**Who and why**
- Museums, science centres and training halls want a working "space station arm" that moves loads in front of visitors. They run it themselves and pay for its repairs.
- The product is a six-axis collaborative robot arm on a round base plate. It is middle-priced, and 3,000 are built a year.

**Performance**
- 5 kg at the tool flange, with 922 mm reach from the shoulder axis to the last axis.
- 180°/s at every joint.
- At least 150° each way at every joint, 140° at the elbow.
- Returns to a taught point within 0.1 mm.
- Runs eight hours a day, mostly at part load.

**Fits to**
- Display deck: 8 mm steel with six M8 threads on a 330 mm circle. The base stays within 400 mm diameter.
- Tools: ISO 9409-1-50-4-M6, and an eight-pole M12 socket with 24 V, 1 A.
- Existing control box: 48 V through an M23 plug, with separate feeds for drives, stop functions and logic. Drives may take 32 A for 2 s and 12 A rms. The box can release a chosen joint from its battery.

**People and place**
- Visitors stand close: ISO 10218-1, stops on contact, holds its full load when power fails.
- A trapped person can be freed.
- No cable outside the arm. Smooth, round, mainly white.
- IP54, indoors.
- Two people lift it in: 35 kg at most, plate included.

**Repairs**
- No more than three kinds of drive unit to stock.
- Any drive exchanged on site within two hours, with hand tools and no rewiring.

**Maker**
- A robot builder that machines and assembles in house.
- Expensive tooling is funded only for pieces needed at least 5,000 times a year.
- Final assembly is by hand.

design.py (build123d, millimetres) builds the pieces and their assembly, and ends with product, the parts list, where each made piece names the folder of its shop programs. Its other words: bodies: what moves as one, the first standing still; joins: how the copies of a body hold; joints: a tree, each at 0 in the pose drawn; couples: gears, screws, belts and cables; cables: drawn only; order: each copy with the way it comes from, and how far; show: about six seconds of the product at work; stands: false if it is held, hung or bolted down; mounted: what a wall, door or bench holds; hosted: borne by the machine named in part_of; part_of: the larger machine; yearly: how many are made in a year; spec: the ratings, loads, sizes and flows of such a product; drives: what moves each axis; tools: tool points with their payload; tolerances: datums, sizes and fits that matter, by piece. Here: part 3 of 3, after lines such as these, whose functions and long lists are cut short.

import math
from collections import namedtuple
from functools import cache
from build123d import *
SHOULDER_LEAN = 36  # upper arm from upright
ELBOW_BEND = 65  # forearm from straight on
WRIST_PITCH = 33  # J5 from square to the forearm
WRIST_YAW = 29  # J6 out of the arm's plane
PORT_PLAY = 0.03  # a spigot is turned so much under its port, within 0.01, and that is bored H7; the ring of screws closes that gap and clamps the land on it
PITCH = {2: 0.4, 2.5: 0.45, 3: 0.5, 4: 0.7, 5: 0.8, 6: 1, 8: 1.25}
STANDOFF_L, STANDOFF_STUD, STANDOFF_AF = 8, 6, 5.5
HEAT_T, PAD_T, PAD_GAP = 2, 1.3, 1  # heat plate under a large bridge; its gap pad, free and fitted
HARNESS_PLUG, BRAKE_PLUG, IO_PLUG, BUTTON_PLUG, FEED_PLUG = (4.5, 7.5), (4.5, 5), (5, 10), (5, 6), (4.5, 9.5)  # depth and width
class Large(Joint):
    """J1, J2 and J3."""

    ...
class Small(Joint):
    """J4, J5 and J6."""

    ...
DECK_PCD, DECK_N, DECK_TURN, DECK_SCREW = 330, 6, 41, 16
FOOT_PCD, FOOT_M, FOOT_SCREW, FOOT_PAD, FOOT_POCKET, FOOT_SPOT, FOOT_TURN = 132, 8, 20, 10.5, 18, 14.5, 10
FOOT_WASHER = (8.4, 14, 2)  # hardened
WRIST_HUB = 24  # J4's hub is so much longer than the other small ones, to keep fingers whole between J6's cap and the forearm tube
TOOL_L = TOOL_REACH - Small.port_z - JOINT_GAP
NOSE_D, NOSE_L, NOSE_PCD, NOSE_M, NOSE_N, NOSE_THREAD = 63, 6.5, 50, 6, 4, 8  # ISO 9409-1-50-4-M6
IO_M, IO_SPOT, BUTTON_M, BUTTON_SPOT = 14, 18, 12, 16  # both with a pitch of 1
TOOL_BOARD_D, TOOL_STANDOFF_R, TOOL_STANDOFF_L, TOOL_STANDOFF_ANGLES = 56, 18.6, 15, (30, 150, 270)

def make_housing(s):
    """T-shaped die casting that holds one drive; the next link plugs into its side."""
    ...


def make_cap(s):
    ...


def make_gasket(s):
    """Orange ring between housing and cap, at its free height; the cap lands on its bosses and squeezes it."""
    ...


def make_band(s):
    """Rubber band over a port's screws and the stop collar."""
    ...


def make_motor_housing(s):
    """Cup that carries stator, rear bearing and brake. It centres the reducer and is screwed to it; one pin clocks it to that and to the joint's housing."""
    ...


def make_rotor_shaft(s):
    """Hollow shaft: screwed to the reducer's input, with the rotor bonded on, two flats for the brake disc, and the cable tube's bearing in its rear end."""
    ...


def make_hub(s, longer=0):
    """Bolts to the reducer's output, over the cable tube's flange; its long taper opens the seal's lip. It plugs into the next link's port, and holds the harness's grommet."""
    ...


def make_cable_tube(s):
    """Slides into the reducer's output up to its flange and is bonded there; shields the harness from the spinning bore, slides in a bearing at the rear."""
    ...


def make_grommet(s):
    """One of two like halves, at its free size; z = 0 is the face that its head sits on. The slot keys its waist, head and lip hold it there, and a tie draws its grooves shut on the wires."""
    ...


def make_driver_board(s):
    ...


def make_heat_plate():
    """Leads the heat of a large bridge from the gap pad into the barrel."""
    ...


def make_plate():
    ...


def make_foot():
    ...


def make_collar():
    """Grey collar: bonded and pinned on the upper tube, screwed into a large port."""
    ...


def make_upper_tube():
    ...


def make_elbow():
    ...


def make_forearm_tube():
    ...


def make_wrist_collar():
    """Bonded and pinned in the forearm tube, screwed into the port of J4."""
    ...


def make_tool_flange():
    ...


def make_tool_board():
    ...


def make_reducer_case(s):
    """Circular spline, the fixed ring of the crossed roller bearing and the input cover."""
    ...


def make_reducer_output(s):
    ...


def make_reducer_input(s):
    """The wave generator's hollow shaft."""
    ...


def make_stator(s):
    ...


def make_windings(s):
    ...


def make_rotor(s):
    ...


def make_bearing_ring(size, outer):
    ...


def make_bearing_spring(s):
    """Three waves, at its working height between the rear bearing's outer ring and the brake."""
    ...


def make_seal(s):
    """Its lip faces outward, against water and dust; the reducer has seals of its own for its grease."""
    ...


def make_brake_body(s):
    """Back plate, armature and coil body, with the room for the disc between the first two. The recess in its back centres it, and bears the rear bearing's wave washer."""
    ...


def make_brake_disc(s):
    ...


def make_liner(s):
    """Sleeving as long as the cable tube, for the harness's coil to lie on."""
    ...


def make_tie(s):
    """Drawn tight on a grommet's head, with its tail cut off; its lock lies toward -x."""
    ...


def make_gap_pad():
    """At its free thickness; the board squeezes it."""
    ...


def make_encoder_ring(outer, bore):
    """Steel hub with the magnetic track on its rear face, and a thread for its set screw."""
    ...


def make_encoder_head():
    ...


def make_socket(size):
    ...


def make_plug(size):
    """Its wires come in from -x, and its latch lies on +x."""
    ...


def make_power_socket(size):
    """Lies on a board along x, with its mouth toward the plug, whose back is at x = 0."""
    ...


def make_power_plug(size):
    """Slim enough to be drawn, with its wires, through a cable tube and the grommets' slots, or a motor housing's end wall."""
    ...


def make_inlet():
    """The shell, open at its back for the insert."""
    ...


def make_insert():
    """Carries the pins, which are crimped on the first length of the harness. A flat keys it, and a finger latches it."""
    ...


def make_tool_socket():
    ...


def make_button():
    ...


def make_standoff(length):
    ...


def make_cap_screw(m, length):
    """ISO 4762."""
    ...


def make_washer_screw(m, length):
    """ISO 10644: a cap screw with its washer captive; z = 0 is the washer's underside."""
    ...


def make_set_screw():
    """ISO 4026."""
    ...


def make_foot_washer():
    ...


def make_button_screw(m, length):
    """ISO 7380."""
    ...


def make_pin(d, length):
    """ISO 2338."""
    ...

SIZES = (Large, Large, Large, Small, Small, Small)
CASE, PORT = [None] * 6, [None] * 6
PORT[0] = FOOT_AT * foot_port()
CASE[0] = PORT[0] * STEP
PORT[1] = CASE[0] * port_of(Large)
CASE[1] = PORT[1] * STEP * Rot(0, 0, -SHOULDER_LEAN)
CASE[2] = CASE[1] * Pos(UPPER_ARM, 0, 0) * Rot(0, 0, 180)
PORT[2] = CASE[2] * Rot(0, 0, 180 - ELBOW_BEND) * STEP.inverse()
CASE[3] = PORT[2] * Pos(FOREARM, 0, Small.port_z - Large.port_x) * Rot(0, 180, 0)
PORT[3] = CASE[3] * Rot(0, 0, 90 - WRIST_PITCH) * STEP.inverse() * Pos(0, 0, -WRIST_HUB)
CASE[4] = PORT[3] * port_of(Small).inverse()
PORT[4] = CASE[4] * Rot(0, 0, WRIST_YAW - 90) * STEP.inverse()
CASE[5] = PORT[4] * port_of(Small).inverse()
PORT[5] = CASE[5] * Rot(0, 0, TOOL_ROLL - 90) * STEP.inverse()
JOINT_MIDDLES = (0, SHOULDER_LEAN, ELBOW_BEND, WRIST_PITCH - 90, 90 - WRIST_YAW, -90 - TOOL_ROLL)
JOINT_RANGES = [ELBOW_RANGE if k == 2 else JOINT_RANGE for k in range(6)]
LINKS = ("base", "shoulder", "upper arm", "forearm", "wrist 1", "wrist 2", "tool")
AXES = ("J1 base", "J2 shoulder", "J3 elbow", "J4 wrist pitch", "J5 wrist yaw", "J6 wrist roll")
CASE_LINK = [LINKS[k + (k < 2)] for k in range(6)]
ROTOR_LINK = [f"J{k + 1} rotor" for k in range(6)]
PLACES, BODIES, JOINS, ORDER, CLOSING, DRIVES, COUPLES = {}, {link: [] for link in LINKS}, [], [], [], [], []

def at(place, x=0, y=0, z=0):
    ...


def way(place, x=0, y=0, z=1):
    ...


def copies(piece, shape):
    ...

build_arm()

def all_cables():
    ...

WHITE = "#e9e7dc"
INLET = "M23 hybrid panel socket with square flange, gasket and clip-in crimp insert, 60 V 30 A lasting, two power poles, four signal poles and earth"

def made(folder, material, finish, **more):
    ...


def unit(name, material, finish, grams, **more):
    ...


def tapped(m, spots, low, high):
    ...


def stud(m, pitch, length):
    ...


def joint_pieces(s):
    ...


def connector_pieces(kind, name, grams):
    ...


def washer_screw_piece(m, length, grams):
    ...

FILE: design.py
def sealing_screw_piece(m, length, grams):
    return unit(f"socket cap sealing screw M{m} x {length} with an O-ring under its head, stainless", "stainless steel", "stainless steel", grams, threads=[stud(m, PITCH[m], length)])


def close_sizes():
    """The spigots that a ring of screws must close its port on, and the seats that alone hold a tube's bearing, each about its size as drawn."""
    spigots = {piece: {"at": [0, 0, -s.land_l / 2 - longer], "d": s.spigot_d - PORT_PLAY, "size": "js6"}
               for piece, s, longer in (("Large hub", Large, 0), ("Tube collar", Large, 0), ("Small hub", Small, 0), ("Wrist hub", Small, WRIST_HUB), ("Wrist collar", Small, 0))}
    seats = {f"{s.name} rotor shaft": {"at": [0, 0, s.tube_bearing_z + s.tube_bearing[2] / 2], "d": s.tube_bearing[1] - s.tube_bearing_tight, "size": "JS6"} for s in (Large, Small)}
    return {piece: {"features": [feature]} for piece, feature in {**spigots, **seats}.items()}


def standoff_piece(length):
    return unit(f"male-female hexagon standoff M3 x {length} + 6, 5.5 across flats, brass", "brass", "brass", round(0.19 * length + 0.1, 1), threads=[stud(3, 0.5, STANDOFF_STUD), *tapped(3, [(0, 0)], length, length - 5.5)])


if __name__ == "__main__":
    assembly = Compound(children=[
        *copies("Plate", make_plate()),  # Plate
        *copies("Foot", make_foot()),  # Foot
        *copies("Upper tube", make_upper_tube()),  # Upper tube
        *copies("Tube collar", make_collar()),  # Tube collar
        *copies("Elbow", make_elbow()),  # Elbow
        *copies("Forearm tube", make_forearm_tube()),  # Forearm tube
        *copies("Wrist collar", make_wrist_collar()),  # Wrist collar
        *copies("Wrist hub", make_hub(Small, WRIST_HUB)),  # Wrist hub
        *copies("Tool flange", make_tool_flange()),  # Tool flange
        *copies("Tool board", make_tool_board()),  # Tool board
        *copies("Heat plate", make_heat_plate()),  # Heat plate
        *copies("Large housing", make_housing(Large)),  # Large housing
        *copies("Large cap", make_cap(Large)),  # Large cap
        *copies("Large cap gasket", make_gasket(Large)),  # Large cap gasket
        *copies("Large band", make_band(Large)),  # Large band
        *copies("Large motor housing", make_motor_housing(Large)),  # Large motor housing
        *copies("Large rotor shaft", make_rotor_shaft(Large)),  # Large rotor shaft
        *copies("Large hub", make_hub(Large)),  # Large hub
        *copies("Large cable tube", make_cable_tube(Large)),  # Large cable tube
        *copies("Large driver board", make_driver_board(Large)),  # Large driver board
        *copies("Large reducer case", make_reducer_case(Large)),  # Large reducer case
        *copies("Large reducer output", make_reducer_output(Large)),  # Large reducer output
        *copies("Large reducer input", make_reducer_input(Large)),  # Large reducer input
        *copies("Large stator", make_stator(Large)),  # Large stator
        *copies("Large windings", make_windings(Large)),  # Large windings
        *copies("Large rotor", make_rotor(Large)),  # Large rotor
        *copies("Large bearing outer ring", make_bearing_ring(Large.bearing, outer=True)),  # Large bearing outer ring
        *copies("Large bearing inner ring", make_bearing_ring(Large.bearing, outer=False)),  # Large bearing inner ring
        *copies("Large tube bearing outer ring", make_bearing_ring(Large.tube_bearing, outer=True)),  # Large tube bearing outer ring
        *copies("Large tube bearing inner ring", make_bearing_ring(Large.tube_bearing, outer=False)),  # Large tube bearing inner ring
        *copies("Large output seal", make_seal(Large)),  # Large output seal
        *copies("Large brake", make_brake_body(Large)),  # Large brake
        *copies("Large brake disc", make_brake_disc(Large)),  # Large brake disc
        *copies("Large grommet", make_grommet(Large)),  # Large grommet
        *copies("Large cable tie", make_tie(Large)),  # Large cable tie
        *copies("Large liner", make_liner(Large)),  # Large liner
        *copies("Large bearing spring", make_bearing_spring(Large)),  # Large bearing spring
        *copies("Large motor encoder ring", make_encoder_ring(Large.motor_ring, Large.brake_flats)),  # Large motor encoder ring
        *copies("Large output encoder ring", make_encoder_ring(Large.output_ring, Large.tube_bearing[0])),  # Large output encoder ring
        *copies("Large power socket", make_power_socket(Large.power)),  # Large power socket
        *copies("Large power plug", make_power_plug(Large.power)),  # Large power plug
        *copies("Large motor socket", make_power_socket(Large.phases)),  # Large motor socket
        *copies("Large motor plug", make_power_plug(Large.phases)),  # Large motor plug
        *copies("Small housing", make_housing(Small)),  # Small housing
        *copies("Small cap", make_cap(Small)),  # Small cap
        *copies("Small cap gasket", make_gasket(Small)),  # Small cap gasket
        *copies("Small band", make_band(Small)),  # Small band
        *copies("Small motor housing", make_motor_housing(Small)),  # Small motor housing
        *copies("Small rotor shaft", make_rotor_shaft(Small)),  # Small rotor shaft
        *copies("Small hub", make_hub(Small)),  # Small hub
        *copies("Small cable tube", make_cable_tube(Small)),  # Small cable tube
        *copies("Small driver board", make_driver_board(Small)),  # Small driver board
        *copies("Small reducer case", make_reducer_case(Small)),  # Small reducer case
        *copies("Small reducer output", make_reducer_output(Small)),  # Small reducer output
        *copies("Small reducer input", make_reducer_input(Small)),  # Small reducer input
        *copies("Small stator", make_stator(Small)),  # Small stator
        *copies("Small windings", make_windings(Small)),  # Small windings
        *copies("Small rotor", make_rotor(Small)),  # Small rotor
        *copies("Small bearing outer ring", make_bearing_ring(Small.bearing, outer=True)),  # Small bearing outer ring
        *copies("Small bearing inner ring", make_bearing_ring(Small.bearing, outer=False)),  # Small bearing inner ring
        *copies("Small tube bearing outer ring", make_bearing_ring(Small.tube_bearing, outer=True)),  # Small tube bearing outer ring
        *copies("Small tube bearing inner ring", make_bearing_ring(Small.tube_bearing, outer=False)),  # Small tube bearing inner ring
        *copies("Small output seal", make_seal(Small)),  # Small output seal
        *copies("Small brake", make_brake_body(Small)),  # Small brake
        *copies("Small brake disc", make_brake_disc(Small)),  # Small brake disc
        *copies("Small grommet", make_grommet(Small)),  # Small grommet
        *copies("Small cable tie", make_tie(Small)),  # Small cable tie
        *copies("Small liner", make_liner(Small)),  # Small liner
        *copies("Small bearing spring", make_bearing_spring(Small)),  # Small bearing spring
        *copies("Small motor encoder ring", make_encoder_ring(Small.motor_ring, Small.brake_flats)),  # Small motor encoder ring
        *copies("Small output encoder ring", make_encoder_ring(Small.output_ring, Small.tube_bearing[0])),  # Small output encoder ring
        *copies("Small power socket", make_power_socket(Small.power)),  # Small power socket
        *copies("Small power plug", make_power_plug(Small.power)),  # Small power plug
        *copies("Small motor socket", make_power_socket(Small.phases)),  # Small motor socket
        *copies("Small motor plug", make_power_plug(Small.phases)),  # Small motor plug
        *copies("Encoder head", make_encoder_head()),  # Encoder head
        *copies("Harness socket", make_socket(HARNESS_PLUG)),  # Harness socket
        *copies("Harness plug", make_plug(HARNESS_PLUG)),  # Harness plug
        *copies("Brake socket", make_socket(BRAKE_PLUG)),  # Brake socket
        *copies("Brake plug", make_plug(BRAKE_PLUG)),  # Brake plug
        *copies("Signal socket", make_socket(IO_PLUG)),  # Signal socket
        *copies("Signal plug", make_plug(IO_PLUG)),  # Signal plug
        *copies("Button socket", make_socket(BUTTON_PLUG)),  # Button socket
        *copies("Button plug", make_plug(BUTTON_PLUG)),  # Button plug
        *copies("Feed socket", make_socket(FEED_PLUG)),  # Feed socket
        *copies("Feed plug", make_plug(FEED_PLUG)),  # Feed plug
        *copies("Gap pad", make_gap_pad()),  # Gap pad
        *copies("Supply socket", make_inlet()),  # Supply socket
        *copies("Supply insert", make_insert()),  # Supply insert
        *copies("Tool socket", make_tool_socket()),  # Tool socket
        *copies("Guide button", make_button()),  # Guide button
        *copies("Board standoff", make_standoff(STANDOFF_L)),  # Board standoff
        *copies("Tool standoff", make_standoff(TOOL_STANDOFF_L)),  # Tool standoff

        *copies("Deck screw", make_button_screw(FOOT_M, DECK_SCREW)),  # Deck screw
        *copies("Sealing screw M2.5x10", make_cap_screw(2.5, 10)),  # Sealing screw M2.5x10
        *copies("Sealing screw M3x12", make_cap_screw(3, 12)),  # Sealing screw M3x12
        *copies("Foot washer", make_foot_washer()),  # Foot washer
        *copies("Washer screw M3x10", make_washer_screw(3, 10)),  # Washer screw M3x10
        *copies("Washer screw M4x12", make_washer_screw(4, 12)),  # Washer screw M4x12
        *copies("Set screw M2x4", make_set_screw()),  # Set screw M2x4
        *copies("Screw M2x6", make_cap_screw(2, 6)),  # Screw M2x6
        *copies("Screw M2x8", make_cap_screw(2, 8)),  # Screw M2x8
        *copies("Screw M2.5x16", make_cap_screw(2.5, 16)),  # Screw M2.5x16
        *copies("Screw M3x6", make_cap_screw(3, 6)),  # Screw M3x6
        *copies("Screw M3x8", make_cap_screw(3, 8)),  # Screw M3x8
        *copies("Screw M3x10", make_cap_screw(3, 10)),  # Screw M3x10
        *copies("Screw M3x16", make_cap_screw(3, 16)),  # Screw M3x16
        *copies("Screw M3x25", make_cap_screw(3, 25)),  # Screw M3x25
        *copies("Screw M4x20", make_cap_screw(4, 20)),  # Screw M4x20
        *copies("Screw M8x20", make_cap_screw(8, 20)),  # Screw M8x20
        *copies("Button screw M3x8", make_button_screw(3, 8)),  # Button screw M3x8
        *copies("Button screw M5x10", make_button_screw(5, 10)),  # Button screw M5x10
        *copies("Pin 3x8", make_pin(3, 8)),  # Pin 3x8
        *copies("Pin 3x12", make_pin(3, 12)),  # Pin 3x12
        *copies("Pin 4x8", make_pin(4, 8)),  # Pin 4x8
        *copies("Pin 4x10", make_pin(4, 10)),  # Pin 4x10
        *copies("Pin 4x12", make_pin(4, 12)),  # Pin 4x12
        *copies("Pin 4x16", make_pin(4, 16)),  # Pin 4x16
        *copies("Pin 8x14", make_pin(8, 14)),  # Pin 8x14
    ])


def flange_down(base, shoulder, elbow, roll):
    """The six angles at which the flange faces straight down."""
    return base, shoulder, elbow, shoulder + elbow - SHOULDER_LEAN - ELBOW_BEND + WRIST_PITCH, -WRIST_YAW, roll


product = {
    "name": "Six-axis collaborative arm, 5 kg, shown as a space station arm",
    "yearly": 3000,
    "pieces": {
        "Plate": made("plate", "mild steel S235", "#55534f paint"),
        "Foot": made("foot", "aluminium A356", WHITE + " paint"),
        "Upper tube": made("upper_tube", "aluminium 6063-T6", WHITE + " paint"),
        "Tube collar": made("tube_collar", "aluminium 6061-T6", "#77776f paint"),
        "Elbow": made("elbow", "aluminium A356", WHITE + " paint"),
        "Forearm tube": made("forearm_tube", "aluminium 6063-T6", WHITE + " paint"),
        "Wrist collar": made("wrist_collar", "aluminium 6061-T6", WHITE + " paint"),
        "Wrist hub": made("wrist_hub", "aluminium 6061-T6", "grey anodised aluminium"),
        "Tool flange": made("tool_flange", "aluminium 6061-T6", "aluminium"),
        "Tool board": made("tool_board", "FR4", "green plastic"),
        "Heat plate": made("heat_plate", "aluminium 1050-H14", "aluminium"),
        **joint_pieces(Large),
        **joint_pieces(Small),
        "Encoder head": unit("absolute magnetic encoder readhead, board mount, SPI, 3.3 V", "epoxy", "black plastic", 0.3),
        "Gap pad": unit(f"self-adhesive thermal gap pad {PAD_T} thick, 3 W/m K, insulating, die-cut", "silicone", "blue rubber", 2.5),
        **connector_pieces("Harness", "keyed latching board connector with insulation displacement contacts, 4 poles, 100 V 1 A", 0.2),
        **connector_pieces("Brake", "keyed latching board connector with insulation displacement contacts, 2 poles, 100 V 1 A", 0.15),
        **connector_pieces("Signal", "keyed latching board connector with insulation displacement contacts, 8 poles, 30 V 2 A", 0.5),
        **connector_pieces("Button", "keyed latching board connector with insulation displacement contacts, 2 poles, 30 V 2 A", 0.3),
        **connector_pieces("Feed", "keyed latching board connector with insulation displacement contacts, 5 poles, 100 V 1 A", 0.25),
        "Supply socket": unit(INLET, "brass, nickel plated", "nickel", 35),
        "Supply insert": unit(INLET, "PA66 with brass contacts", "black plastic", 10),
        "Tool socket": unit("M12 A panel socket, 8 poles, 30 V 2 A, screw-in M14 x 1 with O-ring", "PA66 with brass contacts", "black plastic", 8, threads=[stud(IO_M, 1, 7)]),
        "Guide button": unit("sealed push button, momentary, 24 V 0.1 A, screw-in M12 x 1 with O-ring", "stainless steel", "stainless steel", 7, threads=[stud(BUTTON_M, 1, 7)]),
        "Board standoff": standoff_piece(STANDOFF_L),
        "Tool standoff": standoff_piece(TOOL_STANDOFF_L),
        # The screws on the reducers are class 12.9. All screws carry thread lock but those of the caps, whose plastic it would crack:
        # these go in dry, take 0.2 N m (M3) and 0.12 N m (M2.5) only, and the squeezed gasket keeps them tight.
        "Sealing screw M2.5x10": sealing_screw_piece(2.5, 10, 0.6),
        "Sealing screw M3x12": sealing_screw_piece(3, 12, 1),
        "Washer screw M3x10": washer_screw_piece(3, 10, 1),
        "Washer screw M4x12": washer_screw_piece(4, 12, 2.3),
        "Foot washer": unit("hardened washer {} x {} x {}".format(*FOOT_WASHER), "steel C45", "zinc steel", 1.5),
        "Deck screw": {"bought": f"ISO7380 M{FOOT_M}x{DECK_SCREW}", "finish": "stainless steel", "hosted": True},
        **{piece: {"bought": f"{norm} {piece.split()[-1]}"} for kind, norm in (("Screw", "ISO4762"), ("Button screw", "ISO7380"), ("Set screw", "ISO4026"), ("Pin", "ISO2338")) for piece in PLACES if piece.startswith(kind)},
        f"Screw M{FOOT_M}x{FOOT_SCREW}": {"bought": f"ISO4762 M{FOOT_M}x{FOOT_SCREW}", "finish": "zinc steel"},
    },
    "bodies": BODIES,
    "joins": JOINS,
    "tolerances": close_sizes(),
    # The ranges are the controller's: there are no stops, and its program keeps the links off the deck and off each other.
    # J4 has its whole range while J6 lies parallel to it; with J5 turned, the wrist can meet the forearm from about 135 degrees off the middle.
    "joints": [
        *[{"name": AXES[k], "type": "hinge", "on": LINKS[k], "moves": LINKS[k + 1], "at": at(CASE[k]), "axis": way(CASE[k]),
           "range": [JOINT_MIDDLES[k] - JOINT_RANGES[k], JOINT_MIDDLES[k] + JOINT_RANGES[k]]} for k in range(6)],
        *[{"name": ROTOR_LINK[k], "type": "hinge", "on": CASE_LINK[k], "moves": ROTOR_LINK[k], "at": at(CASE[k]), "axis": way(CASE[k])} for k in range(6)],
    ],
    "couples": COUPLES,
    "drives": DRIVES,
    "tools": [{"on": "Tool flange-1", "at": at(PORT[5], z=-TOOL_L), "payload_kg": 5}],
    # Rails. The control box's 48 V supply feeds three rails through the supply socket, each with a fuse of its own, over one 0 V return:
    #   Drive, 32 A at peak (1,540 W), for the six bridges only, behind two contactors; the box holds its braking resistor. J2 and J3 lifting
    #     5 kg at full speed take 17.3 A, J1 swinging it up to speed 4.1 A, and the wrist's three joints 9 A at most: 30.4 A together.
    #     The controller plans each move within that shared 32 A, for 2 s at most, and within 12 A rms. The rail's fuse is 15 A, time-lag:
    #     it opens below what the 1.5 mm2 wires and the 20 A plugs bear.
    #     Each small board has a 5 A time-lag fuse right behind its inlet, which all current for the wrist from there on goes through. The wrist takes
    #     3 A rms and its 9 A for under a second; 10 A open the fuse within a minute, before the 8 A plugs and the 0.5 mm2 wires are hot.
    #   Stop, 0.7 A, for the brake coils and the gate drivers' 12 V only, behind a two-channel safety relay. No bridge can feed it.
    #   Logic, 0.7 A, for processors, encoders, bus and the tool's 24 V. It stays on, so a stop is watched and a gripper keeps its load.
    # The stop button has the axes ramped down, and after half a second at the latest opens relay and contactors, whatever the programs do:
    # the gates go dead and all six brakes close. A power failure does the same at once.
    # To free a person, a hold-to-run release button on the box feeds the stop rail while the contactors stay open, and the joint that is chosen
    # there opens its brake; all close as the button is let go. If the mains are gone, a battery in the box feeds stop and logic for this.
    # With no power at all the brakes slip at 200 N m, which is 245 N at the outstretched wrist for J1 and J2, apart from the arm's weight.
    # Harness: red drive and black 0 V (fine-stranded ETFE, 1.5 mm2 up to J4 and 0.5 mm2 beyond), violet the CAN pair, orange the pair of stop and logic
    # (0.22 and 0.14 mm2). It runs socket > J1 > J2 > J3 > J4 > J5 > J6 > tool board, and the bus ends there in 120 ohms. Each pair is drawn as one round cable
    # Each length comes finished and tested, with latching plugs at both ends that pass slots and liner one after the other, and is clamped in one unit only
    # before that unit goes on. So every link joint parts at a plug: service loops let J1 stand 160 off the foot and the tool flange 80 off its hub,
    # and each lead in a port has 30 to spare.
    # Between a joint's two grommets the lead is a heat-set coil, at rest in the middle of the range, which winds and unwinds by half a turn. The wires
    # bend and hardly twist (250 degrees a metre in a large joint, 300 in a small one), pull on nothing, and at their widest stay inside the PTFE liner.
    # The socket's earth pin is bonded to its flange, and so to the foot. Nothing in the arm carries more than 48 V.
    # Each driver board makes 12 V (10 mA, gate drivers) from the stop rail, and 3.3 V (0.15 A, processor, bus, amplifiers, encoder heads) from the logic rail.
    # Motors: the board's bridge, by the yellow, green and blue leads; 15 A at peak (large), 4.5 A (small). A thermistor by the bridge and the
    # sum of the current's square over time guard bridge and winding. Each leg's shunt has an amplifier of its own: 40 mV/A (large), 200 mV/A (small).
    # Brakes: 48 V coils on a low-side switch, by the two white leads; 0.15 A (large) and 0.08 A (small) to open, pulsed down to half to hold.
    # Encoders: both heads are soldered under the board and read over SPI. The position loop closes on the motor's; the output's gives the angle at the start, and checks it.
    # The tool board makes 24 V (1 A) for the M12 socket (eight grey leads) and reads the guide button (two grey leads).
    "cables": all_cables(),
    "order": ORDER,
    "show": [
        {"move": dict(zip(AXES, pose)), "seconds": seconds}
        for pose, seconds in ((flange_down(-70, 10, -10, 0), 1), (flange_down(-70, -8, -18, 0), 0.8), (flange_down(-70, 15, -5, 0), 0.8),
                              (flange_down(110, 15, -5, -130), 1.8), (flange_down(110, -8, -18, -130), 0.8), ((55, 15, 10, -20, 61, -65), 1), ((0, 0, 0, 0, 0, 0), 0.8))
    ],
    "stands": False,
    "mounted": ["Plate-1", *[name for name in BODIES["base"] if name.startswith("Deck screw")]],
    "part_of": "museum display case",
    # The arm's 22.2 kg, and 6.3 kg for the plate, which is an estimate.
    # Gaskets, bands, lip seals and sealing screws keep splashes out; the foot has no seal of its own, its machined face is clamped on the plate.
    "spec": {"grams": 28500, "volts": 48, "watts": 260, "ip": 54, "mates": [["Tool flange-1", f"PCD {NOSE_PCD}"], ["Foot-1", f"PCD {FOOT_PCD}"]],
             "loads": [{"on": "Tool flange-1", "newtons": 49, "way": [0, 0, -1], "at": at(PORT[5], z=-TOOL_L)},
                       *[{"joint": axis, "newton_metres": s.peak} for axis, s in zip(AXES, SIZES)]]},
}
